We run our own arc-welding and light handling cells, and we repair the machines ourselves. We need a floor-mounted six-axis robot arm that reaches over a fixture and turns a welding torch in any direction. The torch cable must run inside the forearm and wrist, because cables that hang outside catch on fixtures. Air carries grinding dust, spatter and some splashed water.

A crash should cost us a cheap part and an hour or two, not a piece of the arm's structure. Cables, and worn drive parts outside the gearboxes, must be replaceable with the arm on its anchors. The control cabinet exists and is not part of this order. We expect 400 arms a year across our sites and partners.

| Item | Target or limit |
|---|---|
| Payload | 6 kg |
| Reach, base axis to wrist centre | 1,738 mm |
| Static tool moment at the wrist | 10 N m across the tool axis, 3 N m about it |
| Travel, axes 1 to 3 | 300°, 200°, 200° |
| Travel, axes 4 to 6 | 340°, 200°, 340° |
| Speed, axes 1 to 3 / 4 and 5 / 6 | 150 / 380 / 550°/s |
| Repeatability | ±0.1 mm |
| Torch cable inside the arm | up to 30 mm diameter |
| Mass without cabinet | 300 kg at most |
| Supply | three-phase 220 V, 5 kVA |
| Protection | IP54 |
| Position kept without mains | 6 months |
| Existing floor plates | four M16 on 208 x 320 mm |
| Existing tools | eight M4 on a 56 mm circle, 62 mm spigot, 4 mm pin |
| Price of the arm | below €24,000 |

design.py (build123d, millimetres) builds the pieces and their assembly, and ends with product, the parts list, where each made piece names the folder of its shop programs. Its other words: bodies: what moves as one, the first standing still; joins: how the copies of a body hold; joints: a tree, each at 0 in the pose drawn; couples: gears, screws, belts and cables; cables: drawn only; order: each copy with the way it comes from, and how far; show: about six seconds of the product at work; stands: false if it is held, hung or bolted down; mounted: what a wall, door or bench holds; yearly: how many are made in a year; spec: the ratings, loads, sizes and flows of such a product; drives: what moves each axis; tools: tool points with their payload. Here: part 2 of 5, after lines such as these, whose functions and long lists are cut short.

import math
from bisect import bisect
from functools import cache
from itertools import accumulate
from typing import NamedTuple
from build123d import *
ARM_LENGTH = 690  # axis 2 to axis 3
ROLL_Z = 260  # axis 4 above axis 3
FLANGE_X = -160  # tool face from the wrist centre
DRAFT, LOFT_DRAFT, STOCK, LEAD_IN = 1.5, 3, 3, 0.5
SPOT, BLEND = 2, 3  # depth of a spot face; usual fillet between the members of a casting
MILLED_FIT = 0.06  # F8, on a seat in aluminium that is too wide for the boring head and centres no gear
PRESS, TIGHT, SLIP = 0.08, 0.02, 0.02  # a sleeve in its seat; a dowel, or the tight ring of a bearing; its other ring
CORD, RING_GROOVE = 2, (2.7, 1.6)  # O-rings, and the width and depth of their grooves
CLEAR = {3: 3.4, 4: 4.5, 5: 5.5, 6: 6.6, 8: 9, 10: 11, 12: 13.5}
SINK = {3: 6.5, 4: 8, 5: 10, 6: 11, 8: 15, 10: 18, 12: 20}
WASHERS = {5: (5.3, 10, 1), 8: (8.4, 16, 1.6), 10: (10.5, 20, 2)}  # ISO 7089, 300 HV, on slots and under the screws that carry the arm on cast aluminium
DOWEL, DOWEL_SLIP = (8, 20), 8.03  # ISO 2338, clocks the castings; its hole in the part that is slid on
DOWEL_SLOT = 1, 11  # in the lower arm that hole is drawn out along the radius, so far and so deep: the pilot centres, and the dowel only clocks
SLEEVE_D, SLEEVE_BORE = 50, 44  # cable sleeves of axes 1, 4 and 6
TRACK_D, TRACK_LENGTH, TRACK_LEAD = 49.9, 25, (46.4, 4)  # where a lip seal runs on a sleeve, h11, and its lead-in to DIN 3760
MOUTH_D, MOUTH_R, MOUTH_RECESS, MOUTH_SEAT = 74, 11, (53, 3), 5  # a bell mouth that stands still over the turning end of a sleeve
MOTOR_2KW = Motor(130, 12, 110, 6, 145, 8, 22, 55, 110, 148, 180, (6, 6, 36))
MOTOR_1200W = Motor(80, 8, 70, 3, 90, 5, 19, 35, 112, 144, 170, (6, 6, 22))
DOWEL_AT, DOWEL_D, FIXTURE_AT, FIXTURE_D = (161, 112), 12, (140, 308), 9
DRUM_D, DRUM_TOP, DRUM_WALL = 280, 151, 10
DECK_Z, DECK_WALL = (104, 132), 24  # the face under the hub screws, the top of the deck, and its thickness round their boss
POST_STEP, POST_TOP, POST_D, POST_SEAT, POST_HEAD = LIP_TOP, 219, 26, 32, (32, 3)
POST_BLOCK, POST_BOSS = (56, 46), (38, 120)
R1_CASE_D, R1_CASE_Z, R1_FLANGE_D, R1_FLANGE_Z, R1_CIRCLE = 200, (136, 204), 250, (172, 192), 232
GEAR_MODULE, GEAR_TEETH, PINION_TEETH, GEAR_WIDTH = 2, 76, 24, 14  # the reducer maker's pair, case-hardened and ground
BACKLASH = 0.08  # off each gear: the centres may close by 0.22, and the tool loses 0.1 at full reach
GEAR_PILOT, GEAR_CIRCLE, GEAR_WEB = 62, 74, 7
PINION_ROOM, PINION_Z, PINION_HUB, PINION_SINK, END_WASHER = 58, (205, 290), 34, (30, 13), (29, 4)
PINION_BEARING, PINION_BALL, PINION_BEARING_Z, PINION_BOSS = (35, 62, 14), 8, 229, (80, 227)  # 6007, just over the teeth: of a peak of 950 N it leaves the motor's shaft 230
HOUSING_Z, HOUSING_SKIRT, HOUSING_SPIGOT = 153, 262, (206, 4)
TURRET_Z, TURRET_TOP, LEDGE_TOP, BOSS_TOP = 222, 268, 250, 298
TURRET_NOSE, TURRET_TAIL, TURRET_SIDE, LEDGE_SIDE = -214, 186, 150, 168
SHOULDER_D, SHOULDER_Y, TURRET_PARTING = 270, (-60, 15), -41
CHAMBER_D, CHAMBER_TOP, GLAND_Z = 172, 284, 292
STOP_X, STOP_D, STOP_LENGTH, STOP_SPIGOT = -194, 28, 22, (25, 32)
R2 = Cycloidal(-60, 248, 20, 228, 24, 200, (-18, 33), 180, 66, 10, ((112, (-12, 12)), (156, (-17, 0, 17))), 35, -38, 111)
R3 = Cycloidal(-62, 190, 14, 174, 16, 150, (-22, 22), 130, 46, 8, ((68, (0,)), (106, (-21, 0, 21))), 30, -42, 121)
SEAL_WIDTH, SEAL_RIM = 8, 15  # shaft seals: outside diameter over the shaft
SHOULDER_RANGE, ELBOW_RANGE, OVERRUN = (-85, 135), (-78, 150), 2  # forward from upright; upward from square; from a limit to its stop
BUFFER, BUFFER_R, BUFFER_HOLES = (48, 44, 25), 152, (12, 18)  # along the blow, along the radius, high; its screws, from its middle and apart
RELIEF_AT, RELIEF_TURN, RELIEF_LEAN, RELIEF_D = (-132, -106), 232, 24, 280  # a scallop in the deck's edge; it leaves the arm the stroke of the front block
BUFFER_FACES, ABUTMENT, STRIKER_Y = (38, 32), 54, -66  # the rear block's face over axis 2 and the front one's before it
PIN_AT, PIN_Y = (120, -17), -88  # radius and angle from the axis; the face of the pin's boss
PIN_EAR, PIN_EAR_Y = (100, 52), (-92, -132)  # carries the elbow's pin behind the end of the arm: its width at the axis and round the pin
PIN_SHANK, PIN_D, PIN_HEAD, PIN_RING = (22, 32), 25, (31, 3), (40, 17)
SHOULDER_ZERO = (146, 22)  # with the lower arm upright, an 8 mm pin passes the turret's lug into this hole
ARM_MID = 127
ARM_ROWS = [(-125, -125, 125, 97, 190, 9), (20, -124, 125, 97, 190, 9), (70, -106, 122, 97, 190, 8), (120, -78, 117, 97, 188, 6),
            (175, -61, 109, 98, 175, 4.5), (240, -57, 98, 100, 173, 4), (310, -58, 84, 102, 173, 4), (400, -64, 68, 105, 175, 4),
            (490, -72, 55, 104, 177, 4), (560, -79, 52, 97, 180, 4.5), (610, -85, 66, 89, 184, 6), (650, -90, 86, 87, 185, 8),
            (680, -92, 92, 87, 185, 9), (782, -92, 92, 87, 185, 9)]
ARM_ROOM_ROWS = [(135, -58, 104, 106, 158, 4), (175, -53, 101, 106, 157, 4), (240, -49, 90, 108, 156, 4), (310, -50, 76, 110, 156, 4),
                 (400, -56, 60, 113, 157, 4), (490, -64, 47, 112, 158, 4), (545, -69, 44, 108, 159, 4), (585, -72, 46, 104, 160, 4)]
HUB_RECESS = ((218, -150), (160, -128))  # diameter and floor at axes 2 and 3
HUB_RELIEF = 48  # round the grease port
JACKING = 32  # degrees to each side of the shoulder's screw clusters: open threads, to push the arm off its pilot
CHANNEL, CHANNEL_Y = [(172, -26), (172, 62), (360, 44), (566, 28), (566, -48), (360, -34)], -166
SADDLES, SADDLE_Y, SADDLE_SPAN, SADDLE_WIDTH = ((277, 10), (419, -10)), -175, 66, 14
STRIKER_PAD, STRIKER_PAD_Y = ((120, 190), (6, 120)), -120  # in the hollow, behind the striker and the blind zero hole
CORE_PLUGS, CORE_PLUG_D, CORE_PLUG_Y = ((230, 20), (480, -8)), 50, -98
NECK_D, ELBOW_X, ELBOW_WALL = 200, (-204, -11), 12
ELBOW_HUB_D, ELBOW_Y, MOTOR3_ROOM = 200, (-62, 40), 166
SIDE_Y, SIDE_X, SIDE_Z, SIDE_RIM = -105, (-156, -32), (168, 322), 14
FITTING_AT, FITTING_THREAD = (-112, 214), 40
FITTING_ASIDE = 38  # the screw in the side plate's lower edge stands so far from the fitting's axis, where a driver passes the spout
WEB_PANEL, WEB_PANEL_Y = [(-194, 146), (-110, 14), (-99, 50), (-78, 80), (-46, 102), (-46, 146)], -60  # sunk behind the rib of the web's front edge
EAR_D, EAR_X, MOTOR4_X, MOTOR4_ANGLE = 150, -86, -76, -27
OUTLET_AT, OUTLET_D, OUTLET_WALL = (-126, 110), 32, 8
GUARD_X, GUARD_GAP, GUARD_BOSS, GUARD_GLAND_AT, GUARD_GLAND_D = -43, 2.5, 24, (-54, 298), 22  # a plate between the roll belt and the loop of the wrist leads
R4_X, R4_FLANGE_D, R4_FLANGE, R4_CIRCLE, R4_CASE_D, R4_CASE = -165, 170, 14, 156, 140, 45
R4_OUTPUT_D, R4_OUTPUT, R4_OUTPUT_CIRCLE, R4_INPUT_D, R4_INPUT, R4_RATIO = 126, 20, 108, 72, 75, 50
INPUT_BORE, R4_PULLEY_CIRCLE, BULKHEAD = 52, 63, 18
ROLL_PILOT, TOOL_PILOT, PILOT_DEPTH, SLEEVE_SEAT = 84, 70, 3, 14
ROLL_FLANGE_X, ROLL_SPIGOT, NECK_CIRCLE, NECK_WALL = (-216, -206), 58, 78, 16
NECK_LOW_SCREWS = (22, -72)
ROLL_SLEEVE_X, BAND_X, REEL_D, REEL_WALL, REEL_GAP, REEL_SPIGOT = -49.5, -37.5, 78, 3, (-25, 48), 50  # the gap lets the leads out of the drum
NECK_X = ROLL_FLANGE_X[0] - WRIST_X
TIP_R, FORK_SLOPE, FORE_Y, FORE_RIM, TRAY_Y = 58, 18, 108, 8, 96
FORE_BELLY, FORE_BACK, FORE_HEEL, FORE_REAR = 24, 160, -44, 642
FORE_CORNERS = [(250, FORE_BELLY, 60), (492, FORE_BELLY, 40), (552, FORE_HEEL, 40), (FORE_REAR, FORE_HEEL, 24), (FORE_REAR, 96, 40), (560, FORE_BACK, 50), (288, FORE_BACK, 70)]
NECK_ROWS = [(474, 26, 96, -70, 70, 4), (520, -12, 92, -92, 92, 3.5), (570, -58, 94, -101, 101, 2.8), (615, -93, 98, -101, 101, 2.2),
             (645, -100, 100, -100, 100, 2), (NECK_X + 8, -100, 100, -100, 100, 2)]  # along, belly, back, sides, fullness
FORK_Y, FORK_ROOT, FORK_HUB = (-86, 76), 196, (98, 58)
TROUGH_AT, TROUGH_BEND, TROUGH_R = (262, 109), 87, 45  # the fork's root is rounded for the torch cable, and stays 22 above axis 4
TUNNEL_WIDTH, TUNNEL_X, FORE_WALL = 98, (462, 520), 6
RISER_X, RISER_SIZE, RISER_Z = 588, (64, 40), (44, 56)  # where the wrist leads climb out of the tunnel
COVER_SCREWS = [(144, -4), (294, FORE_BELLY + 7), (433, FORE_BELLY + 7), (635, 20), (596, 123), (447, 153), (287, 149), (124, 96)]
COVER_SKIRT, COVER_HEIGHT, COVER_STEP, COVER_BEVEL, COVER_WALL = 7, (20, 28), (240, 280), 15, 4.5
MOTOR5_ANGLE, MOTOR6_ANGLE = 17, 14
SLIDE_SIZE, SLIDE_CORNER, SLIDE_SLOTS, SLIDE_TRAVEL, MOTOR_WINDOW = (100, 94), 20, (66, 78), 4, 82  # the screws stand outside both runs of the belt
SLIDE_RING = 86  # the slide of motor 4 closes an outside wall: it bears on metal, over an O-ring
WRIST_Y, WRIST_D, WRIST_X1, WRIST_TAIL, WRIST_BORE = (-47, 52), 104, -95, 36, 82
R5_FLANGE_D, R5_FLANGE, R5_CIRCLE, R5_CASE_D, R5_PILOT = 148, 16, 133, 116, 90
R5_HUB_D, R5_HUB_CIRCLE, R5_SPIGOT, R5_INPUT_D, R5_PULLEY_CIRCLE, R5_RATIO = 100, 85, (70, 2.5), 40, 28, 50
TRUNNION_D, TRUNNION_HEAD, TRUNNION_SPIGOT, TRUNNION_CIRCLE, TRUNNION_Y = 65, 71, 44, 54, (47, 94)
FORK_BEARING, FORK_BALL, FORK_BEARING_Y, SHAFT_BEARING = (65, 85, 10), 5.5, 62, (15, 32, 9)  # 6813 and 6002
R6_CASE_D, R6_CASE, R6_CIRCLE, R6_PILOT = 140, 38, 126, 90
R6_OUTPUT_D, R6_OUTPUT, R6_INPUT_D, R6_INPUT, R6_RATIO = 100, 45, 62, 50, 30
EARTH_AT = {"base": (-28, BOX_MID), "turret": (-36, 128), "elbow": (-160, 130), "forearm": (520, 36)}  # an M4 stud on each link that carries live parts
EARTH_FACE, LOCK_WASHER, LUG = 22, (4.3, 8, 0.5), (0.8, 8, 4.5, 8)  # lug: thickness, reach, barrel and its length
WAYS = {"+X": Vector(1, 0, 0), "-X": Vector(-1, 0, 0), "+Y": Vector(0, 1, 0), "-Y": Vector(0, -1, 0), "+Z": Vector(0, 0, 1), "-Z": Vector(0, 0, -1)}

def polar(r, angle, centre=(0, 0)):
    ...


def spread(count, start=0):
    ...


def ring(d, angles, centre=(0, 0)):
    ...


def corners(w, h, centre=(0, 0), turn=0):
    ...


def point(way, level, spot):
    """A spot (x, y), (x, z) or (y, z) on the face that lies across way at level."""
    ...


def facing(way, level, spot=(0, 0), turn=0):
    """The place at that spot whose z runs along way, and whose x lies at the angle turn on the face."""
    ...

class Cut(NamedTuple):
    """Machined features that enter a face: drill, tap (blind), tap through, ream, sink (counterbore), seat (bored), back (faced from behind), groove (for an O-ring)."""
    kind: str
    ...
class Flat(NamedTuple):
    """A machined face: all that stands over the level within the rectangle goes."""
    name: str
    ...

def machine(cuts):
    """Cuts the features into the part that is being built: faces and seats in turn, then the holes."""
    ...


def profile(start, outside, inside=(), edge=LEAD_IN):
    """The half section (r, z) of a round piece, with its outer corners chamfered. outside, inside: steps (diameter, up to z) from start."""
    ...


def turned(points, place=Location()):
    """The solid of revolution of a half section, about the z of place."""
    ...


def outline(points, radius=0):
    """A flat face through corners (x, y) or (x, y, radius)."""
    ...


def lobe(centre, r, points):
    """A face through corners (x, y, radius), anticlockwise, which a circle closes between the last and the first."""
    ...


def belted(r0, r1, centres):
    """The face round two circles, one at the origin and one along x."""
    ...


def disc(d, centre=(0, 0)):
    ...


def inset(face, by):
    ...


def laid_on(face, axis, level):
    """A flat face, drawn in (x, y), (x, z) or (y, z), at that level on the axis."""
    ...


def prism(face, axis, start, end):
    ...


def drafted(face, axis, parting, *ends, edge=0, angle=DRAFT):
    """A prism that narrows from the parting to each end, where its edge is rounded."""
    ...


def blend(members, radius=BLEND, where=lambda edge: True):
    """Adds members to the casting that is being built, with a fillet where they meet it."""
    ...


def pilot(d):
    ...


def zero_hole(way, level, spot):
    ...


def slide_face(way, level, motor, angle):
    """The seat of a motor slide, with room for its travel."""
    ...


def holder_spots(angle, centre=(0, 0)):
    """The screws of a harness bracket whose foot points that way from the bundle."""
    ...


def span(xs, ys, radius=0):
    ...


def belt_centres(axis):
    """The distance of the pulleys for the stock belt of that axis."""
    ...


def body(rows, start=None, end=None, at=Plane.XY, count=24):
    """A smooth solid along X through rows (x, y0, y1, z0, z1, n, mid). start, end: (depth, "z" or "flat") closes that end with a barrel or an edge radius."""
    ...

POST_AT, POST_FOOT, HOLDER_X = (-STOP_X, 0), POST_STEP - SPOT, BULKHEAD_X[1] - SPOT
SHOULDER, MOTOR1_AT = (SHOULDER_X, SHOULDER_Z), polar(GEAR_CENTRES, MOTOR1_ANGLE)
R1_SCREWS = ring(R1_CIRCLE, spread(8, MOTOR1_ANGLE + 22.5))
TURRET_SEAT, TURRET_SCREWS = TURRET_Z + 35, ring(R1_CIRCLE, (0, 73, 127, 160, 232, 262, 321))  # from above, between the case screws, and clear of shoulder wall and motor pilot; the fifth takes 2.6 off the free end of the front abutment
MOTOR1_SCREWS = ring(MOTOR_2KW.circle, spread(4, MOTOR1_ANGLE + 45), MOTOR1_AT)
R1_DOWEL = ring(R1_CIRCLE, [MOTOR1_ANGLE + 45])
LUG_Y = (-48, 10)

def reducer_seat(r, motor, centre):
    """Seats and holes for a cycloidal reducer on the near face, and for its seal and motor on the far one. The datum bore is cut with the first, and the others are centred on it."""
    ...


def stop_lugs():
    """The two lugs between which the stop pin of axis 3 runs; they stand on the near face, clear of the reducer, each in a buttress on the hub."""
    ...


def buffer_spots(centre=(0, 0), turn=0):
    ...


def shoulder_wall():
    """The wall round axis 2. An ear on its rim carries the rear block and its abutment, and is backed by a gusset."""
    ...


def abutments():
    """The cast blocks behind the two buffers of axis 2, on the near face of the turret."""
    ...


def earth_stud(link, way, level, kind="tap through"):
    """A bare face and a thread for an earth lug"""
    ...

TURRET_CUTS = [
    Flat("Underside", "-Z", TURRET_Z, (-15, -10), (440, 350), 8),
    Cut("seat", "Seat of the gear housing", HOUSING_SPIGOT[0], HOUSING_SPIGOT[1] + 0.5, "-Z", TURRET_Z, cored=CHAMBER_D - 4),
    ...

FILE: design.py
@cache
def turret_outside():
    parting = TURRET_PARTING
    plan = outline([(TURRET_NOSE - 2, parting, 0), (TURRET_NOSE - 1, -62, 10), (-104, -TURRET_SIDE, 24), (24, -TURRET_SIDE, 8), (50, -LEDGE_SIDE, 12), (TURRET_TAIL - 2, -LEDGE_SIDE, 10),
                    (TURRET_TAIL + 2, parting, 0), (TURRET_TAIL - 2, 110, 30), (130, TURRET_SIDE, 30), (-152, TURRET_SIDE, 10), (TURRET_NOSE + 1, 68, 10)])
    side = outline([(-240, TURRET_Z - 6), (210, TURRET_Z - 6), (210, LEDGE_TOP + 3), (34, LEDGE_TOP + 3, 6), (18, TURRET_TOP + 3, 8), (-240, TURRET_TOP + 3)])
    boss = outline([(-100, parting, 0), (-92, -58, 10), (-34, -104, 50), (70, -100, 50), (176, parting, 0), (172, 66, 20), (100, 146, 16), (-10, 110, 30), (-92, 58, 30)])
    cheek = outline([(0, TURRET_Z + 20), (64, TURRET_Z + 20), (62, 366, 30), (SHOULDER_Y[1] - 4, 420), (0, 420)])
    with BuildPart() as turret:
        add(prism(plan, "Z", TURRET_Z - 10, TURRET_TOP + 10) & drafted(side, "Y", parting, -200, 200, angle=1))
        add(prism(boss, "Z", TURRET_Z + 14, BOSS_TOP + 10) & drafted(span((-120, 200), (TURRET_Z, BOSS_TOP + 5.5)), "Y", parting, -200, 200, angle=1))
        blend(shoulder_wall(), 5, lambda edge: edge.center().X > TURRET_NOSE + 24)
        for xs in ((TURRET_NOSE + 1, TURRET_NOSE + 23), (-92, -70)):  # buttresses on the far side
            add(prism(cheek, "X", xs[0] - 5, xs[1] + 5) & drafted(span(xs, (200, 420)), "Y", 0, 100))
        blend(drafted(outline([(-182, 570), (-122, 570), (-136, 626), (-170, 626)], 8), "Y", parting, *LUG_Y, edge=3), 5)  # lug for the zero hole
        for block in abutments():
            blend(block, 2)
        add(Pos(*RELIEF_AT, TURRET_TOP) * Rot(0, 0, RELIEF_TURN) * Rot(0, -RELIEF_LEAN, 0) * prism(disc(RELIEF_D, (RELIEF_D / 2, 0)), "Z", -80, 20), mode=Mode.SUBTRACT)
        add(drafted(disc(R2.case_d - 8, SHOULDER), "Y", SHOULDER_Y[0] - 5, R2.seat_y - R2.case_z[0], edge=3), mode=Mode.SUBTRACT)
        add(drafted(disc(SHOULDER_D - 30, SHOULDER), "Y", 84, R2.seat_y - R2.motor_z + STOCK, edge=6), mode=Mode.SUBTRACT)  # well of motor 2
        add(drafted(span((-186, -104), (278, 336), 12), "Y", 30, parting + 1, edge=6), mode=Mode.SUBTRACT)
    return turret.part


@cache
def turret_room():
    """The grease chamber over reducer 1, and the pockets round it"""
    with BuildPart() as room:
        add(drafted(disc(CHAMBER_D), "Z", TURRET_Z - 10, CHAMBER_TOP, edge=14))
        add([drafted(disc(30, at), "Z", CHAMBER_TOP + 1, CHAMBER_TOP - 14, edge=5, angle=6) for at in MOTOR1_SCREWS if math.hypot(*at) < CHAMBER_D / 2], mode=Mode.SUBTRACT)
        add(drafted(disc(PINION_BOSS[0] + 3, MOTOR1_AT), "Z", CHAMBER_TOP + 1, PINION_BOSS[1], edge=3), mode=Mode.SUBTRACT)
        add(drafted(outline([(-170, -70), (-128, -102), (-128, 112), (-170, 94)], 12), "Z", TURRET_Z - 10, TURRET_TOP - 10, edge=6))
        add(drafted(outline([(118, -60), (162, -34), (160, 62), (124, 104), (128, 60), (128, -10)], 6), "Z", TURRET_Z - 10, TURRET_TOP, edge=6))
    return room.part


def make_turret():
    with BuildPart() as turret:
        add(turret_outside())
        add(turret_room(), mode=Mode.SUBTRACT)
        machine(TURRET_CUTS)
    return turret.part


# ---------------------------------------------------------------- Lower arm
def clusters(r, centre=(0, 0), start=60):
    return [p for a in spread(3, start) for d, angles in r.cluster for p in ring(d, [a + b for b in angles], centre)]


def hub_cuts(r, centre, recess, inner, start):
    """A hub of the lower arm: its seat on the reducer's output, and the screws in its recess."""
    face, (d, floor) = r.seat_y - r.output_z, recess
    return [Cut("seat", "Seat on the reducer", r.output_d + MILLED_FIT, inner - face, "+Y", inner, [centre], cored=HUB_RELIEF - 8),
            Cut("seat", "Floor of the recess", d - 22, 0, "-Y", floor, [centre], above=2 * STOCK),
            Cut("sink", "Counterbores", WASHERS[r.screw][1] + 1, r.screw, "-Y", floor, clusters(r, centre, start)),
            Cut("drill", "Output screws", CLEAR[r.screw], face - floor - r.screw + STOCK + 1, "-Y", floor + r.screw, clusters(r, centre, start)),
            Cut("ream", "Dowel", DOWEL_SLIP, face - floor + STOCK + 1, "+Y", face, ring(r.cluster[1][0], [start + 60], centre)),  # in one clamping with the seat
            Cut("tap through", "Grease port", 10, face - floor + 1, "-Y", floor, [centre])]


SADDLE_SCREWS = [(x, z + side * SADDLE_SPAN / 2) for x, z in SADDLES for side in (-1, 1)]
PIN_SPOT = polar(*PIN_AT, (ARM_LENGTH, 0))
ARM_ZERO = zero_hole("-Z", ARM_ROWS[-1][1] + 1, (ARM_LENGTH, -114))
ARM_CUTS = [
    *hub_cuts(R2, (0, 0), HUB_RECESS[0], -ARM_ROWS[0][3], 60),
    *hub_cuts(R3, (ARM_LENGTH, 0), HUB_RECESS[1], -ARM_ROWS[-1][3], 0),
    Cut("tap through", "Jacking holes", 8, R2.seat_y - R2.output_z - HUB_RECESS[0][1] + STOCK + 1, "-Y", HUB_RECESS[0][1], ring(R2.cluster[1][0], [a + side * JACKING for a in spread(3, 60) for side in (-1, 1)])),
    *[Flat("Saddle pad", "-Y", SADDLE_Y, at, (40, 110), 8, 10) for at in SADDLES],
    saddle_holes := Cut("tap", "Saddle screws", 5, 10, "-Y", SADDLE_Y, SADDLE_SCREWS),
    arm_fixing := Cut("tap through", "Fixture holes", 10, 13, "-Y", CHANNEL_Y, list(CORE_PLUGS)),  # plugged afterwards
    Cut("seat", "Core holes", CORE_PLUG_D, 18, "+Y", CORE_PLUG_Y, list(CORE_PLUGS), cored=CORE_PLUG_D - 8),
    pin_face := Cut("seat", "Face for the stop pin", PIN_RING[0] + 6, 0, "+Y", PIN_Y, [PIN_SPOT], above=STOCK + 1),
    Cut("seat", "Seat of the stop pin", PIN_SHANK[0], PIN_SHANK[1] + 1, "+Y", PIN_Y, [PIN_SPOT]),
    Cut("ream", "Zero hole", DOWEL[0], 16, "+Y", -ARM_ROWS[0][3], [SHOULDER_ZERO], above=2),
]
DOWEL_SLOTS = [(hole._replace(name="Slot for the dowel", depth=DOWEL_SLOT[1]), math.degrees(math.atan2(hole.spots[0][1], hole.spots[0][0] - x)))
               for hole, x in zip([c for c in ARM_CUTS if c.name == "Dowel"], (0, ARM_LENGTH))]  # each with the angle of its radius


def striker():
    """The lug of axis 2 on the inner face of the arm; each of its ends meets a block squarely."""
    inner, outer = BUFFER_R - BUFFER[1] / 2, BUFFER_R + BUFFER[1] / 2
    rear, front = -90 - SHOULDER_RANGE[0] + OVERRUN, -90 - SHOULDER_RANGE[1] - OVERRUN
    return outline([*[polar(r, rear, polar(BUFFER_FACES[0], rear + 90)) for r in (inner, outer)], *[polar(r, front - 90, polar(BUFFER_FACES[1], front + 180)) for r in (outer, inner)]], 5)


@cache
def arm_outside():
    rows = [(*row, ARM_MID) for row in ARM_ROWS]
    with BuildPart() as arm:
        add(body(rows, start=(rows[0][2], "z"), end=(rows[-1][2], "z"), at=Plane.XZ, count=96))
        add(drafted(outline(CHANNEL, 18), "Y", -200, CHANNEL_Y, angle=12, edge=4), mode=Mode.SUBTRACT)
        for x, z in SADDLES:
            add(drafted(span((x - 14, x + 14), (z - 45, z + 45), 12), "Y", -150, SADDLE_Y - 2, angle=4))
        for at in CORE_PLUGS:
            add(drafted(disc(CORE_PLUG_D + 20, at), "Y", -118, CORE_PLUG_Y, edge=2, angle=8))
        add(drafted(Pos(ARM_LENGTH, 0) * Rot(0, 0, PIN_AT[1]) * belted(PIN_EAR[0] / 2, PIN_EAR[1] / 2, PIN_AT[0]), "Y", -ARM_MID, *PIN_EAR_Y, edge=3))
        add(drafted(disc(PIN_RING[0] + 6, PIN_SPOT), "Y", -112, PIN_Y + STOCK, edge=2, angle=5))
        blend(drafted(inset(striker(), -1), "Y", -118, STRIKER_Y, edge=2))
        for r, x, (d, floor) in zip((R2, R3), (0, ARM_LENGTH), HUB_RECESS):
            add(drafted(disc(d + 2, (x, 0)), "Y", -196, floor - STOCK, edge=5, angle=3), mode=Mode.SUBTRACT)
            add(drafted(disc(r.output_d - 6, (x, 0)), "Y", -80, r.seat_y - r.output_z + STOCK, edge=3), mode=Mode.SUBTRACT)
            add(drafted(disc(HUB_RELIEF, (x, 0)), "Y", r.seat_y - r.output_z + STOCK + 1, r.seat_y - r.output_z - 1, edge=2, angle=10), mode=Mode.SUBTRACT)
    return arm.part


@cache
def arm_room():
    """The hollow of the beam, with its two core holes"""
    with BuildPart() as room:
        add(body([(*row, ARM_MID) for row in ARM_ROOM_ROWS], start=(20, "flat"), end=(20, "flat"), at=Plane.XZ))
        for at in CORE_PLUGS:
            add(drafted(disc(CORE_PLUG_D - 6, at), "Y", -ARM_MID + 2, -70))
        add(drafted(span(*STRIKER_PAD, 12), "Y", PIN_Y, STRIKER_PAD_Y, edge=6, angle=5), mode=Mode.SUBTRACT)
    return room.part


def make_lower_arm():
    with BuildPart() as arm:
        add(arm_outside())
        add(arm_room(), mode=Mode.SUBTRACT)
        machine([*ARM_CUTS, ARM_ZERO])
        for slot, turn in DOWEL_SLOTS:
            with BuildSketch(Plane(facing(slot.way, slot.level, slot.spots[0], turn))):
                SlotCenterToCenter(DOWEL_SLOT[0], slot.d)
            extrude(amount=-slot.depth, mode=Mode.SUBTRACT)
    return arm.part


# ---------------------------------------------------------------- Elbow housing
ROLL = (0, ROLL_Z)
MOTOR4_AT = polar(belt_centres(4), MOTOR4_ANGLE, ROLL)
SIDE_MID, SIDE_SIZE = (sum(SIDE_X) / 2, sum(SIDE_Z) / 2), (SIDE_X[1] - SIDE_X[0], SIDE_Z[1] - SIDE_Z[0])
SIDE_SCREWS = [(x, z) for x in (SIDE_X[0] + 7, SIDE_X[1] - 7) for z in (SIDE_Z[0] + 7, SIDE_MID[1], SIDE_Z[1] - 7)]
SIDE_SCREWS += [(SIDE_MID[0], SIDE_Z[1] - SIDE_RIM / 2), (FITTING_AT[0] + FITTING_ASIDE, SIDE_Z[0] + SIDE_RIM / 2)]  # these hold the short edges down on the gasket
# The rear plate is held down round the neck, midway along both straight runs and round the ear, at angles from the belt's line
REAR_ROWS = [(NECK_D, ROLL, range(80, 281, 40)), ((NECK_D + EAR_D) / 2, polar(belt_centres(4) / 2, MOTOR4_ANGLE, ROLL), (-80, 80)), (EAR_D, MOTOR4_AT, (-80, -27, 27, 80))]
REAR_SCREWS = [spot for d, at, angles in REAR_ROWS for spot in ring(d - ELBOW_WALL, [MOTOR4_ANGLE + a for a in angles], at)]
GUARD_SCREWS = [polar(NECK_D / 2 - ELBOW_WALL - 10, 120, ROLL), *ring(208, (MOTOR4_ANGLE - 39, MOTOR4_ANGLE + 39), ROLL)]
ELBOW_ZEROS = [zero_hole("+X", ELBOW_HUB_D / 2, (-45, 0)), zero_hole("+Z", ROLL_Z + NECK_D / 2, (ELBOW_X[0] + 9, 0))]
ELBOW_CUTS = [
    Cut("seat", "Face for reducer 3", ELBOW_HUB_D + 4, 0, "-Y", R3.seat_y, above=2 * STOCK, cored=R3.case_d - 20),
    *reducer_seat(R3, MOTOR_1200W, (0, 0)),
    Flat("Face for the side plate", "-Y", SIDE_Y, SIDE_MID, (SIDE_SIZE[0] + 56, SIDE_SIZE[1] + 30)),
    side_holes := Cut("tap", "Side plate screws", 4, 9, "-Y", SIDE_Y, SIDE_SCREWS),
    Cut("seat", "Cable outlet", OUTLET_D, OUTLET_WALL + 4, "+Y", ELBOW_Y[1], [OUTLET_AT], above=1),
    *earth_stud("elbow", "+Y", ELBOW_Y[1] - SPOT),
    Flat("Front face", "-X", ELBOW_X[0], (0, ROLL_Z - 30), (NECK_D + 20, NECK_D + 80), 12),
    Cut("seat", "Recess of reducer 4", R4_FLANGE_D + 4, R4_X - ELBOW_X[0], "-X", ELBOW_X[0], [ROLL], cored=R4_CASE_D - 12),
    Cut("seat", "Seat of reducer 4", R4_CASE_D + MILLED_FIT, BULKHEAD + 2, "-X", R4_X, [ROLL], cored=R4_CASE_D - 12),
    r4_holes := Cut("tap", "Case screws of reducer 4", 6, 13, "-X", R4_X, ring(R4_CIRCLE, spread(12, 15), ROLL)),
    Flat("Rear face", "+X", ELBOW_X[1], (48, ROLL_Z - 14), (336, 272), 10),
    rear_holes := Cut("tap", "Rear plate screws", 5, 11, "+X", ELBOW_X[1], REAR_SCREWS),
    guard_holes := Cut("tap", "Guard screws", 4, 9, "+X", GUARD_X, GUARD_SCREWS),
    slide_face("+X", MOTOR4_X, MOTOR4_AT, MOTOR4_ANGLE),
    Cut("seat", "Window of motor 4", MOTOR_WINDOW, MOTOR4_X - EAR_X + 4, "+X", MOTOR4_X, [MOTOR4_AT], above=STOCK + 1),
    Cut("groove", "Groove of the O-ring", SLIDE_RING - 0.4 + 2 * RING_GROOVE[0], RING_GROOVE[1], "+X", MOTOR4_X, [MOTOR4_AT], cored=SLIDE_RING - 0.4),
    slide4_holes := Cut("tap through", "Slide screws", 5, MOTOR4_X - EAR_X + 4, "+X", MOTOR4_X, corners(*SLIDE_SLOTS, MOTOR4_AT, MOTOR4_ANGLE)),
]


def belt_case(shrink=0):
    """The rear outline of the elbow, round axis 4 and its motor."""
    return Pos(*ROLL) * Rot(0, 0, MOTOR4_ANGLE) * belted(NECK_D / 2 - shrink, EAR_D / 2 - shrink, belt_centres(4))


@cache
def elbow_outside():
    front, rear = ELBOW_X[0] - 5, ELBOW_X[1] + 6
    web = lobe((0, 0), ELBOW_HUB_D / 2 + 1, [(ELBOW_X[1] - 6, 116, 20), (ELBOW_X[1] - 6, 220), (-208, 220), (-208, 134, 50)])
    ear = lobe(MOTOR4_AT, EAR_D / 2, [polar(NECK_D / 2, MOTOR4_ANGLE + math.degrees(math.acos((NECK_D - EAR_D) / 2 / belt_centres(4))), ROLL), ROLL, (0, MOTOR4_AT[1] - EAR_D / 2 - 4)])
    with BuildPart() as elbow:
        add(prism(disc(NECK_D, ROLL), "X", ELBOW_X[0] - 40, ELBOW_X[1] + 40))
        blend(drafted(web, "Y", 0, ELBOW_Y[0] - STOCK, ELBOW_Y[1], edge=7), 10)
        blend(drafted(span((SIDE_X[0] - 5, ELBOW_X[1] + 14), (SIDE_Z[0] - 5, SIDE_Z[1] + 5), 12), "Y", 0, SIDE_Y - STOCK, edge=3), 5)
        add(drafted(outline([(front, 400), (front, -150), (150, -150), (150, 140), (rear, 140), (rear, 400)]), "Y", 0, -220, 220, angle=1), mode=Mode.INTERSECT)
        add(prism(ear, "X", EAR_X - 10, rear + 4) & drafted(span((EAR_X - 3, rear), (100, 400)), "Y", 0, 220, angle=1))
        add(stop_lugs())
        add(drafted(outline(WEB_PANEL, 7), "Y", ELBOW_Y[0] - 2 * STOCK, WEB_PANEL_Y, edge=3, angle=8), mode=Mode.SUBTRACT)
        add(drafted(disc(R3.case_d - 8), "Y", ELBOW_Y[0] - 5, R3.seat_y - R3.case_z[0], edge=3), mode=Mode.SUBTRACT)
    return elbow.part


def side_window():
    return span((SIDE_X[0] + SIDE_RIM, SIDE_X[1] - SIDE_RIM), (SIDE_Z[0] + SIDE_RIM, SIDE_Z[1] - SIDE_RIM), 12)


@cache
def elbow_room():
    """The hollow of barrel, belt case and web, and the well of motor 3"""
    web = outline([(ELBOW_X[1] - 16, 200), (-140, 200), (-140, 150), (-188, 140), (-108, 12), (-78, 72), (ELBOW_X[1] - 16, 104)], 8)
    with BuildPart() as room:
        add(prism(disc(NECK_D - 2 * ELBOW_WALL - 2, ROLL), "X", R4_X + BULKHEAD, ELBOW_X[1] - 8))
        add(prism(belt_case(ELBOW_WALL), "X", MOTOR4_X + STOCK, ELBOW_X[1] + 10))
        add(turned(profile(0, [(R4_FLANGE_D - 2, R4_X - ELBOW_X[0] + 7), (R4_CASE_D - 8, 80)], edge=0), facing("+X", ELBOW_X[0] - 10, ROLL)))
        add(drafted(side_window(), "Y", -20, SIDE_Y - 30))
        add(drafted(web, "Y", 0, WEB_PANEL_Y + OUTLET_WALL, ELBOW_Y[1] - OUTLET_WALL, edge=4))
        add(prism(outline([(0, 124), (MOTOR4_AT[0] - 20, 127), (MOTOR4_AT[0] - 20, 190), (0, 190)], 6), "X", MOTOR4_X + STOCK, ELBOW_X[1] - 16))
        add([drafted(disc(GUARD_BOSS + 2, at), "X", MOTOR4_X, GUARD_X, edge=2) for at in GUARD_SCREWS], mode=Mode.SUBTRACT)
        add(drafted(disc(MOTOR3_ROOM), "Y", ELBOW_Y[1] + 5, R3.seat_y - R3.motor_z + STOCK, edge=6, angle=3))
    return room.part


def make_elbow_housing():
    with BuildPart() as elbow:
        add(elbow_outside())
        add(elbow_room(), mode=Mode.SUBTRACT)
        machine(ELBOW_CUTS + ELBOW_ZEROS)
    return elbow.part


# ---------------------------------------------------------------- Forearm and its covers
MOTOR5_AT, MOTOR6_AT = polar(belt_centres(5), MOTOR5_ANGLE), polar(belt_centres(6), MOTOR6_ANGLE)
COVER_SPOTS = ring(2 * TIP_R - 14, [FORK_SLOPE + a for a in (90, 180, 270)]) + COVER_SCREWS
NECK_SCREWS = ring(NECK_CIRCLE, spread(6)) + [(side * NECK_LOW_SCREWS[0], NECK_LOW_SCREWS[1]) for side in (-1, 1)]
COVER_FIELD = ((FORE_REAR - TIP_R) / 2, (FORE_BACK - TIP_R) / 2), (FORE_REAR + TIP_R + 30, FORE_BACK + TIP_R + 30)
FORK_CORE = R5_SPIGOT[0] - 4  # the cast hole in the near tine
FORK_SEAT = FORK_BEARING_Y + FORK_BEARING[2]  # the mouth of the bearing's seat; the bore before it is relieved
FORE_FIXING = [Cut("ream", "Fixture holes", FIXTURE_D, 14, way, WAYS[way].Y * (TRAY_Y + SPOT), [(222, 50), (470, 140), (612, 80)]) for way in ("-Y", "+Y")]  # for fitted bolts
FORE_ZERO = zero_hole("+Z", TIP_R + 4, (0, FORK_Y[1] + 10))
NECK_DOWEL = ring(NECK_CIRCLE, [-90])
R5_HUB_SCREWS = ring(R5_HUB_CIRCLE, spread(8, FORK_SLOPE + 22.5))


def side_cuts(way, motor, angle):
    """One side of the forearm: the face for its cover, and the seat of its motor slide."""
    sign = WAYS[way].Y
    return [Flat("Face for the cover", way, sign * FORE_Y, *COVER_FIELD),
            Cut("tap", "Cover screws", 4, 10, way, sign * FORE_Y, COVER_SPOTS),
            slide_face(way, sign * TRAY_Y, motor, angle),
            Cut("seat", "Motor window", MOTOR_WINDOW, 12, way, sign * TRAY_Y, [motor], above=SPOT + 1, cored=MOTOR_WINDOW - 10),
            Cut("tap through", "Slide screws", 5, 12, way, sign * TRAY_Y, corners(*SLIDE_SLOTS, motor, angle))]


FOREARM_CUTS = [
    *side_cuts("-Y", MOTOR5_AT, MOTOR5_ANGLE),
    Cut("seat", "Face for the hub screws", R5_HUB_CIRCLE + 10, 0, "-Y", -TRAY_Y, above=16, cored=FORK_CORE - 6),
    r5_seat := Cut("seat", "Seat of reducer 5", R5_SPIGOT[0], TRAY_Y + FORK_Y[0] + STOCK + 1, "-Y", -TRAY_Y, cored=FORK_CORE - 6),
    r5_hub_holes := Cut("drill", "Hub screws", CLEAR[5], TRAY_Y + FORK_Y[0] + STOCK + 1, "-Y", -TRAY_Y, R5_HUB_SCREWS),
    Cut("back", "Face for reducer 5", 2 * TIP_R - 6, STOCK + 1, "-Y", FORK_Y[0], above=0.001, cored=R5_SPIGOT[0]),
    *earth_stud("forearm", "-Y", -TRAY_Y),
    *side_cuts("+Y", MOTOR6_AT, MOTOR6_ANGLE),
    Cut("seat", "Way of the fork bearing", FORK_BEARING[1] + 2, TRAY_Y + SPOT - FORK_SEAT, "+Y", TRAY_Y + SPOT, above=1),
    Cut("seat", "Seat of the fork bearing", FORK_BEARING[1] - TIGHT, FORK_BEARING[2], "+Y", FORK_SEAT),
    Cut("seat", "Way of the trunnion", FORK_BEARING[1] - 6, FORK_BEARING_Y - FORK_HUB[1] + 1, "+Y", FORK_BEARING_Y, above=1),
    Flat("Neck face", "+X", NECK_X, (0, 0), (NECK_D + 20, NECK_D + 20), 8),
    Cut("seat", "Seat on the roll flange", ROLL_SPIGOT, NECK_WALL + 1, "+X", NECK_X, cored=ROLL_SPIGOT - 10),
    neck_dowel := Cut("ream", "Dowel", DOWEL_SLIP, NECK_WALL + 1, "+X", NECK_X, NECK_DOWEL),
    neck_holes := Cut("drill", "Neck screws", CLEAR[8], NECK_WALL + 1, "+X", NECK_X, NECK_SCREWS),
    neck_holder := Cut("tap through", "Harness bracket screws", 5, NECK_WALL + 1, "+X", NECK_X, holder_spots(-90)),
]


@cache
def forearm_side():
    return lobe((0, 0), TIP_R, FORE_CORNERS)


def belt_tray(side):
    """The belt room in one side of the forearm, round the bosses of the cover screws"""
    with BuildPart() as tray:
        add(drafted(inset(forearm_side(), FORE_RIM - 0.5), "Y", side * (FORE_Y + 2 * STOCK), side * (TRAY_Y + SPOT), edge=3, angle=2))
        add([drafted(disc(2 * FORE_RIM - 1, at), "Y", side * TRAY_Y, side * (FORE_Y + 3 * STOCK), angle=2) for at in COVER_SPOTS], mode=Mode.SUBTRACT)
    return tray.part


@cache
def forearm_outside():
    flare = (FORE_Y + STOCK) * math.tan(math.radians(1))
    with BuildPart() as forearm:
        add(body([(*row, 0) for row in NECK_ROWS], at=Plane.XZ))
        add(drafted(span((400, NECK_X + 4), (-150, 150)), "Y", 0, -120, 120, angle=1), mode=Mode.INTERSECT)
        add(drafted(inset(forearm_side(), -flare), "Y", 0, -FORE_Y - STOCK, FORE_Y + STOCK, angle=1))
        add([belt_tray(side) for side in (-1, 1)], mode=Mode.SUBTRACT)
        add(drafted(Rot(0, 0, FORK_SLOPE) * span((62, 176), (-36, 36), 16), "Y", TRAY_Y + 2 * SPOT, FORK_Y[1] + 8, edge=4, angle=3), mode=Mode.SUBTRACT)
    return forearm.part


def trough(grow=0):
    """The rounded groove in which the torch cable passes the fork's root."""
    low = laid_on(disc(2 * (TROUGH_R + grow), (0, TROUGH_AT[1] - TROUGH_BEND - TROUGH_R)), "X", TROUGH_AT[0])
    return Solid.revolve(low, 90 - FORK_SLOPE, Axis(point("+Y", 0, TROUGH_AT), (0, 1, 0)))


@cache
def fork_gap():
    gap = outline([(-100, FORK_Y[0]), (FORK_ROOT, FORK_Y[0], 40), (FORK_ROOT, FORK_Y[1], 40), (-100, FORK_Y[1])])
    with BuildPart() as room:
        add([Rot(0, -FORK_SLOPE, 0) * prism(gap, "Z", -90, 90), trough()])
        add(drafted(disc(FORK_HUB[0] + 10), "Y", FORK_Y[1] + 1, FORK_HUB[1], edge=2, angle=15), mode=Mode.SUBTRACT)
        add(drafted(disc(2 * TIP_R - 10), "Y", FORK_Y[0] - 1, FORK_Y[0] + 2, angle=20), mode=Mode.SUBTRACT)
    return room.part

def tunnel(grow=0):
    """The open way for the torch cable under the crank of the forearm."""
    half, end = TUNNEL_WIDTH / 2 + grow, NECK_X - NECK_WALL + grow
    arch = lobe((0, 0), half, [(-half - 4, -130), (half + 4, -130)])
    roof = outline([(TUNNEL_X[0] - 60 - 2 * grow, -140), (end + 10, -140), (end + 10, 80), (TUNNEL_X[1] + 66 - 2 * grow, 80), (TUNNEL_X[0] - 60 - 2 * grow, -8)])
    return prism(arch, "X", TUNNEL_X[0] - 30, end) & prism(roof, "Y", -100, 100)


def riser_window():
    return span((RISER_X - RISER_SIZE[0] / 2, RISER_X + RISER_SIZE[0] / 2), (-RISER_SIZE[1] / 2, RISER_SIZE[1] / 2), 16)


@cache
def forearm_room():
    """The motor room with its windows, and the hole in the near tine"""
    wall, root = FORE_WALL - 2, polar(FORK_ROOT + FORE_WALL + 2, FORK_SLOPE)
    front = [(*polar(TIP_R - wall - more, FORK_SLOPE + a, root), 10) for more, a in ((1, 90), (4, -90))]
    side = outline([*front, (250, FORE_BELLY + wall, 60), (494, FORE_BELLY + wall, 44), (554, FORE_HEEL + wall + 4, 30), (FORE_REAR - wall, FORE_HEEL + wall + 4, 20),
                    (FORE_REAR - wall, 94, 36), (558, FORE_BACK - wall, 46), (290, FORE_BACK - wall, 66)])
    with BuildPart() as room:
        add(drafted(side, "Y", 0, FORE_WALL - TRAY_Y - SPOT, TRAY_Y + SPOT - FORE_WALL, edge=5, angle=1))
        add([tunnel(FORE_WALL), trough(FORE_WALL)], mode=Mode.SUBTRACT)
        for sign, motor, angle in ((-1, MOTOR5_AT, MOTOR5_ANGLE), (1, MOTOR6_AT, MOTOR6_ANGLE)):  # pads for the slide screws
            add(drafted(Pos(*motor) * Rot(0, 0, angle) * span((-46, 46), (-51, 51), 12), "Y", sign * TRAY_Y, sign * (TRAY_Y - 10), angle=20), mode=Mode.SUBTRACT)
            add(drafted(disc(MOTOR_WINDOW - 2 * STOCK, motor), "Y", sign * (TRAY_Y - 16), sign * (FORE_Y + 14)))
        add(drafted(disc(EARTH_FACE + 6, EARTH_AT["forearm"]), "Y", -TRAY_Y, 10 - TRAY_Y, angle=20), mode=Mode.SUBTRACT)
        add(drafted(disc(FORK_CORE), "Y", 0, -FORE_Y - 14))
        add(drafted(span((456, 584), (56, 124), 24), "Y", 0, -FORE_Y - 14, FORE_Y + 14))
        add(prism(riser_window(), "Z", 30, 70))
        add(prism(disc(ROLL_SPIGOT - 10), "X", NECK_X - NECK_WALL - 2, NECK_X + 30))
    return room.part


def make_forearm():
    with BuildPart() as forearm:
        add(forearm_outside())
        for room in (fork_gap(), tunnel(), forearm_room()):
            add(room, mode=Mode.SUBTRACT)
        machine([*FOREARM_CUTS, *FORE_FIXING, FORE_ZERO])
    return forearm.part


def cover_shell(wall=0):
    """The outside of the near cover, on its joint face at y = 0; with wall, the room in it."""
    low, high = (h - wall for h in COVER_HEIGHT)
    levels = ((STOCK + wall / 4, 0), (-COVER_SKIRT + wall / 2, 0.4), (-high, COVER_BEVEL - wall / 2))
    step = outline([(-100, -low), (COVER_STEP[0] + wall / 4, -low), (COVER_STEP[1] + wall / 4 + 5, -high - 1), (-100, -high - 1)])
    with BuildPart() as shell:
        add(Solid.make_loft([laid_on(inset(forearm_side(), by + wall * 1.5 + 0.01), "Y", y).outer_wire() for y, by in levels], ruled=True))
        add(prism(step, "Z", -100, 200), mode=Mode.SUBTRACT)
    return shell.part


def cover_cuts(way):
    sign = WAYS[way].Y
    return [Flat("Joint face", "+Y" if sign < 0 else "-Y", 0, *COVER_FIELD),
            Cut("sink", "Counterbores", SINK[4], 0, way, sign * (COVER_SKIRT + 1), COVER_SPOTS, above=COVER_HEIGHT[1]),
            Cut("drill", "Screw holes", CLEAR[4], COVER_SKIRT + 1.1, way, sign * (COVER_SKIRT + 1), COVER_SPOTS)]


@cache
def cover_casting():
    with BuildPart() as room:
        add(cover_shell(COVER_WALL))
        fillet(room.edges().filter_by(lambda edge: edge.bounding_box().max.Y < -COVER_SKIRT - 3), 4)
        add([drafted(disc(17, at), "Y", -COVER_HEIGHT[1], STOCK + 2) for at in COVER_SPOTS], mode=Mode.SUBTRACT)
    with BuildPart() as cover:
        add(cover_shell())
        add(room.part, mode=Mode.SUBTRACT)
    return cover.part


def make_near_cover():
    with BuildPart() as cover:
        add(cover_casting())
        machine(cover_cuts("-Y"))
    return cover.part


def make_far_cover():
    with BuildPart() as cover:
        add(cover_casting())
        mirror(about=Plane.XZ, mode=Mode.REPLACE)
        machine(cover_cuts("+Y"))
    return cover.part


# ---------------------------------------------------------------- Wrist housing
WRIST_JIG = [
    Cut("tap through", "Grease inlet", 10, 20, "+Z", WRIST_D / 2 + 1, [(-8, 6)]),
    wrist_outlet := Cut("tap through", "Grease port", 10, 14, "+Y", WRIST_D / 2, [(-64, 0)]),
    zero_hole("+Z", WRIST_D / 2, (0, 30)), zero_hole("+Z", R6_CASE_D / 2 - 1, (WRIST_X1 + 5, 0)),
]
WRIST_CUTS = [
    Flat("Face for reducer 5", "-Y", WRIST_Y[0], (0, 0), (R5_FLANGE_D + 6, R5_FLANGE_D + 6), 12, R5_FLANGE_D / 2 + 2),
    Cut("seat", "Seat of reducer 5", R5_PILOT, 2.5, "-Y", WRIST_Y[0]),
    r5_holes := Cut("tap through", "Case screws of reducer 5", 4, 13, "-Y", WRIST_Y[0], ring(R5_CIRCLE, spread(16, 11.25))),
    Cut("seat", "Face for the trunnion", WRIST_D - 10, 0, "+Y", WRIST_Y[1], above=2 * STOCK, cored=TRUNNION_SPIGOT - 2 * STOCK),
    Cut("seat", "Seat of the trunnion", TRUNNION_SPIGOT, 24, "+Y", WRIST_Y[1], cored=TRUNNION_SPIGOT - 2 * STOCK),
    Cut("tap", "Trunnion screws", 4, 9.5, "+Y", WRIST_Y[1], ring(TRUNNION_CIRCLE, spread(6, 30))),
    Flat("Face for reducer 6", "-X", WRIST_X1, (0, 0), (R6_CASE_D + 20, R6_CASE_D + 20)),
    Cut("seat", "Seat of reducer 6", R6_PILOT, 8, "-X", WRIST_X1, cored=WRIST_BORE - 2 * STOCK),
    Cut("seat", "Room of the bevel wheel", WRIST_BORE, 74, "-X", WRIST_X1 + 8, above=1, cored=WRIST_BORE - 2 * STOCK),
    r6_holes := Cut("tap through", "Case screws of reducer 6", 4, 17, "-X", WRIST_X1, ring(R6_CIRCLE, spread(12, 15))),
    Cut("seat", "Seat of the bell mouth", MOUTH_D, 23, "+X", WRIST_TAIL + 23, above=1, cored=SLEEVE_BORE),
    Cut("seat", "Seat of the sleeve seal", SLEEVE_D + SEAL_RIM, SEAL_WIDTH, "+X", WRIST_TAIL, cored=SLEEVE_BORE),
    Cut("seat", "Way of the sleeve", SLEEVE_D + 4, 14, "+X", WRIST_TAIL - SEAL_WIDTH, above=1, cored=SLEEVE_BORE),
]


@cache
def wrist_outside():
    r, front = WRIST_D / 2, -WRIST_X1
    bend = [(0, WRIST_Y[0] - 6), (R5_FLANGE_D / 2 - 1, WRIST_Y[0] - 6), (R5_FLANGE_D / 2 - 1, WRIST_Y[0] + 8), (r + 6, WRIST_Y[0] + 10), (r + 1, WRIST_Y[0] + 18),
            (r + 1, WRIST_Y[1] - 14), (r - 10, WRIST_Y[1] + 6), (0, WRIST_Y[1] + 6)]
    nose = [(0, 0), (r - 4, 0), (r - 3, front - 34), (r + 2, front - 20), (R6_CASE_D / 2 - 1, front - 11), (R6_CASE_D / 2 - 1, front + 6), (0, front + 6)]
    with BuildPart() as wrist:
        add(turned(bend, facing("+Y", 0)) & drafted(span((-90, 90), (WRIST_Y[0] - 4, WRIST_Y[1] + 4)), "Z", 0, -80, 80))
        blend(turned(nose, facing("-X", 0)) & drafted(span((WRIST_X1 - 4, 10), (-90, 90)), "Z", 0, -80, 80), 2.5)
    return wrist.part


@cache
def wrist_room():
    """The gear room"""
    core = WRIST_BORE / 2 - STOCK
    with BuildPart() as room:
        add(turned([(0, -80), (SLEEVE_BORE / 2, -80), (SLEEVE_BORE / 2, -23), (core - 4, -22), (core, -12), (core, 130), (0, 130)], facing("-X", 0)))
        add(prism(disc(TRUNNION_SPIGOT - 2 * STOCK), "Y", 0, WRIST_Y[1] + 24))
    return room.part


def make_wrist_housing():
    with BuildPart() as wrist:
        add(wrist_outside())
        add(wrist_room(), mode=Mode.SUBTRACT)
        machine(WRIST_CUTS + WRIST_JIG)
    return wrist.part


# ---------------------------------------------------------------- Turned pieces
def round_piece(section, cuts=()):
    with BuildPart() as piece:
        add(turned(section))
        machine(cuts)
    return piece.part


def keyway(shaft, key, start, end):
    """A DIN 6885 keyway in a hub, on its +x side."""
    return prism(span((0, keyway_reach(shaft, key)), (-key[0] / 2, key[0] / 2)), "Z", start - 1, end + 1)


def keyway_reach(shaft, key):
    return shaft / 2 + round(0.4 * key[1] + 0.3, 1)


def key_solid(shaft, key, middle, over=0):
    """A round-ended key as it lies in its shaft, on the +x side."""
    floor = shaft / 2 - 0.6 * key[1]
    return prism(span((-key[0] / 2, key[0] / 2), (middle - key[2] / 2, middle + key[2] / 2), key[0] / 2 - 0.01), "X", floor, floor + key[1] + over)


def involute(module, teeth, radii, backlash=BACKLASH):
    """Points on one flank of a tooth that lies along x."""
    base = module * teeth / 2 * math.cos(math.radians(20))
    roll = lambda r: math.tan(a := math.acos(min(base / r, 1))) - a
    half = (math.pi * module - 2 * backlash) / (2 * module * teeth) + roll(module * teeth / 2)
    return [polar(r, math.degrees(half - roll(r))) for r in radii]


def spur(teeth):
    """The outline of a spur gear, with a tooth on x."""
    root, tip = GEAR_MODULE * (teeth / 2 - 1.25), GEAR_MODULE * (teeth / 2 + 1)
    flank = involute(GEAR_MODULE, teeth, [root + (tip - root) * k / 6 for k in range(7)])
    other = [(x, -y) for x, y in flank]
    tooth = [Edge.make_spline([Vector(p) for p in other]), Edge.make_three_point_arc(other[-1], (tip, 0), flank[-1]), Edge.make_spline([Vector(p) for p in flank[::-1]]),
             Edge.make_three_point_arc(flank[0], polar(root, 180 / teeth), Vector(other[0]).rotate(Axis.Z, 360 / teeth))]
    return Face(Wire([edge.rotate(Axis.Z, a) for a in spread(teeth) for edge in tooth]))


HOUSING = profile(HOUSING_Z, [(DRUM_D, TURRET_Z), (pilot(HOUSING_SPIGOT[0]), TURRET_Z + HOUSING_SPIGOT[1])], [(HOUSING_SKIRT, R1_FLANGE_Z[1]), (R1_CASE_D, TURRET_Z + HOUSING_SPIGOT[1])])
HOUSING_CUTS = [Cut("seat", "Room of the pinion", PINION_ROOM, TURRET_Z - PINION_Z[0] + 2, "+Z", TURRET_Z, [MOTOR1_AT], above=HOUSING_SPIGOT[1] + 1),
                r1_holes := Cut("tap", "Case screws", 10, 18, "-Z", R1_FLANGE_Z[1], R1_SCREWS),
                Cut("tap", "Turret screws", 10, 18, "+Z", TURRET_Z, TURRET_SCREWS),
                Cut("ream", "Dowel", DOWEL_SLIP, DOWEL[1] / 2 + 2, "+Z", TURRET_Z, R1_DOWEL)]
HOUSING_ZERO = zero_hole("+Y", DRUM_D / 2, (0, HOUSING_Z + 10))


def make_gear_housing():
    return round_piece(HOUSING, [*HOUSING_CUTS, HOUSING_ZERO])


CENTRE_GEAR = profile(0, [(GEAR_MODULE * (GEAR_TEETH + 2), GEAR_WIDTH)], [(GEAR_PILOT, GEAR_WEB), (GEAR_MODULE * (GEAR_TEETH - 12), GEAR_WIDTH)], edge=0.3)
CENTRE_GEAR_CUTS = [Cut("drill", "Screw holes", CLEAR[5], GEAR_WEB + 1, "+Z", GEAR_WEB, ring(GEAR_CIRCLE, spread(6)))]


def make_centre_gear():
    with BuildPart() as gear:
        add(turned(CENTRE_GEAR))
        add(prism(disc(200) - spur(GEAR_TEETH), "Z", -1, GEAR_WIDTH + 1), mode=Mode.SUBTRACT)
        machine(CENTRE_GEAR_CUTS)
    return gear.part


PINION_LENGTH = PINION_Z[1] - PINION_Z[0]
PINION_SHOULDER = PINION_BEARING_Z - PINION_Z[0]
PINION = profile(0, [(GEAR_MODULE * (PINION_TEETH + 2), GEAR_WIDTH + 2), (PINION_BEARING[0] + 6, PINION_SHOULDER), (PINION_BEARING[0] + TIGHT, PINION_SHOULDER + PINION_BEARING[2] + 1), (PINION_HUB, PINION_LENGTH)],
                 [PINION_SINK, (MOTOR_2KW.shaft, PINION_LENGTH)], edge=0.3)


def make_pinion():
    with BuildPart() as pinion:
        add(turned(PINION))
        add(prism(disc(80) - spur(PINION_TEETH), "Z", -1, GEAR_WIDTH + 3), mode=Mode.SUBTRACT)
        add(keyway(MOTOR_2KW.shaft, MOTOR_2KW.key, 0, PINION_LENGTH), mode=Mode.SUBTRACT)
    return pinion.part


WASHER = profile(0, [END_WASHER], [(CLEAR[8], END_WASHER[1])])
STOP_SEAT = STOP_LENGTH - 9  # of the screw, which only keeps the stop in; its spigot takes the blow
STOP = profile(-STOP_SPIGOT[1], [(pilot(STOP_SPIGOT[0]), 0), (STOP_D, STOP_LENGTH)], [(CLEAR[8], STOP_SEAT), (SINK[8], STOP_LENGTH)])
STOP_PIN = profile(-PIN_SHANK[1], [(PIN_SHANK[0] + 2 * TIGHT, 0), (PIN_D, PIN_RING[1]), (PIN_HEAD[0], PIN_RING[1] + PIN_HEAD[1])])
POST = profile(-POST_SEAT, [(POST_D + 2 * TIGHT, POST_TOP - POST_FOOT - POST_HEAD[1]), (POST_HEAD[0], POST_TOP - POST_FOOT)])


def make_end_washer():
    return round_piece(WASHER)


def make_swing_stop():
    return round_piece(STOP)


def make_stop_pin():
    return round_piece(STOP_PIN)


def make_stop_ring():
    with BuildPart() as buffer:
        add(drafted(disc(PIN_RING[0]), "Z", 0, PIN_RING[1], angle=1))
        add(prism(disc(PIN_D), "Z", 0, PIN_RING[1]), mode=Mode.SUBTRACT)
    return buffer.part


def make_stop_post():
    return round_piece(POST)


def make_swing_buffer():
    height = POST_TOP - POST_FOOT - POST_HEAD[1]
    with BuildPart() as buffer:
        add(drafted(outline(corners(POST_BLOCK[0] + 1, POST_BLOCK[1] + 1), 5), "Z", 0, height, edge=2, angle=0.7))
        add(prism(disc(POST_D - 0.4), "Z", 0, height), mode=Mode.SUBTRACT)
    return buffer.part


def make_shoulder_buffer():
    with BuildPart() as buffer:
        add(drafted(outline(corners(*BUFFER[:2]), 3), "Z", 0, BUFFER[2], edge=2, angle=1))
        with Locations(Pos(BUFFER[0] / 2, 0, 0) * Rot(0, 45, 0)):  # clears the fillet of its abutment
            Box(4, 2 * BUFFER[1], 4, mode=Mode.SUBTRACT)
        machine([Cut("drill", "Screw holes", CLEAR[5], BUFFER[2], "+Z", BUFFER[2], buffer_spots())])
    return buffer.part


MOUTH_LENGTH = MOUTH_RECESS[1] + MOUTH_R
MOUTH = [*profile(0, [(MOUTH_D + PRESS, MOUTH_LENGTH)])[:-2], (SLEEVE_BORE / 2 + MOUTH_R, MOUTH_LENGTH), (SLEEVE_BORE / 2, MOUTH_RECESS[1]), (MOUTH_RECESS[0] / 2, MOUTH_RECESS[1]), (MOUTH_RECESS[0] / 2, 0)]


def make_bell_mouth():
    *outside, lip, throat, floor, edge = MOUTH
    with BuildPart() as mouth:
        with BuildSketch(Plane.XZ):
            with BuildLine():
                Polyline(throat, floor, edge, *outside, lip)
                RadiusArc(throat, lip, MOUTH_R)
            make_face()
        revolve(axis=Axis.Z)
    return mouth.part


def sleeve(length):
    """A cable sleeve, pressed in at its top end."""
    return profile(-length, [(SLEEVE_D + PRESS, 0)], [(SLEEVE_BORE, 0)])


def sealed_sleeve(length):
    """A sleeve whose free end is the hardened and ground track of a lip seal, with a lead-in."""
    end = [(TRACK_LEAD[0] / 2, 0), (TRACK_D / 2, TRACK_LEAD[1]), (TRACK_D / 2, TRACK_LENGTH), ((SLEEVE_D + PRESS) / 2, TRACK_LENGTH)]
    return [(r, z - length) for r, z in end] + sleeve(length)[2:]


ROLL_HUB = R4_X - R4_OUTPUT - ROLL_FLANGE_X[1]
ROLL_SLEEVE = ROLL_SLEEVE_X - R4_X + R4_OUTPUT + SLEEVE_SEAT - PILOT_DEPTH  # it ends behind the pulley
SLEEVES = {1: sealed_sleeve(CHAMBER_TOP + SLEEVE_SEAT - DECK_Z[0] - MOUTH_SEAT + 2), 4: sleeve(ROLL_SLEEVE),
           6: sealed_sleeve(WRIST_TAIL + 2 - WRIST_X1 + R6_OUTPUT + SLEEVE_SEAT - PILOT_DEPTH)}


def make_swing_sleeve():
    return round_piece(SLEEVES[1])


def make_roll_sleeve():
    return round_piece(SLEEVES[4])


def make_wrist_sleeve():
    return round_piece(SLEEVES[6])


ROLL_FACE = R4_X - R4_OUTPUT - ROLL_FLANGE_X[0]
ROLL_FLANGE = profile(-PILOT_DEPTH, [(pilot(ROLL_PILOT), 0), (R4_OUTPUT_D, ROLL_HUB), (NECK_D, ROLL_FACE), (pilot(ROLL_SPIGOT), ROLL_FACE + 8)],
                      [(SLEEVE_D, SLEEVE_SEAT - PILOT_DEPTH), (SLEEVE_BORE, ROLL_FACE + 8)])
ROLL_SCREWS = ring(R4_OUTPUT_CIRCLE, spread(8, 22.5))
ROLL_FLANGE_CUTS = [Cut("sink", "Counterbores", SINK[8], 9, "+Z", ROLL_FACE, ROLL_SCREWS),
                    roll_holes := Cut("drill", "Output screws", CLEAR[8], ROLL_FACE - 8, "+Z", ROLL_FACE - 9, ROLL_SCREWS),
                    Cut("tap", "Neck screws", 8, 16, "+Z", ROLL_FACE, [(-y, z) for y, z in NECK_SCREWS[:-2]]),
                    Cut("tap through", "Low neck screws", 8, ROLL_FACE - ROLL_HUB + 1, "+Z", ROLL_FACE, [(-y, z) for y, z in NECK_SCREWS[-2:]]),
                    Cut("ream", "Dowel", DOWEL[0] - TIGHT, DOWEL[1] / 2 + 2, "+Z", ROLL_FACE, NECK_DOWEL)]
ROLL_ZERO = zero_hole("+Y", NECK_D / 2, (0, (ROLL_HUB + ROLL_FACE) / 2))


def make_roll_flange():
    return round_piece(ROLL_FLANGE, [*ROLL_FLANGE_CUTS, ROLL_ZERO])


TOOL_FACE = WRIST_X1 - R6_OUTPUT - FLANGE_X
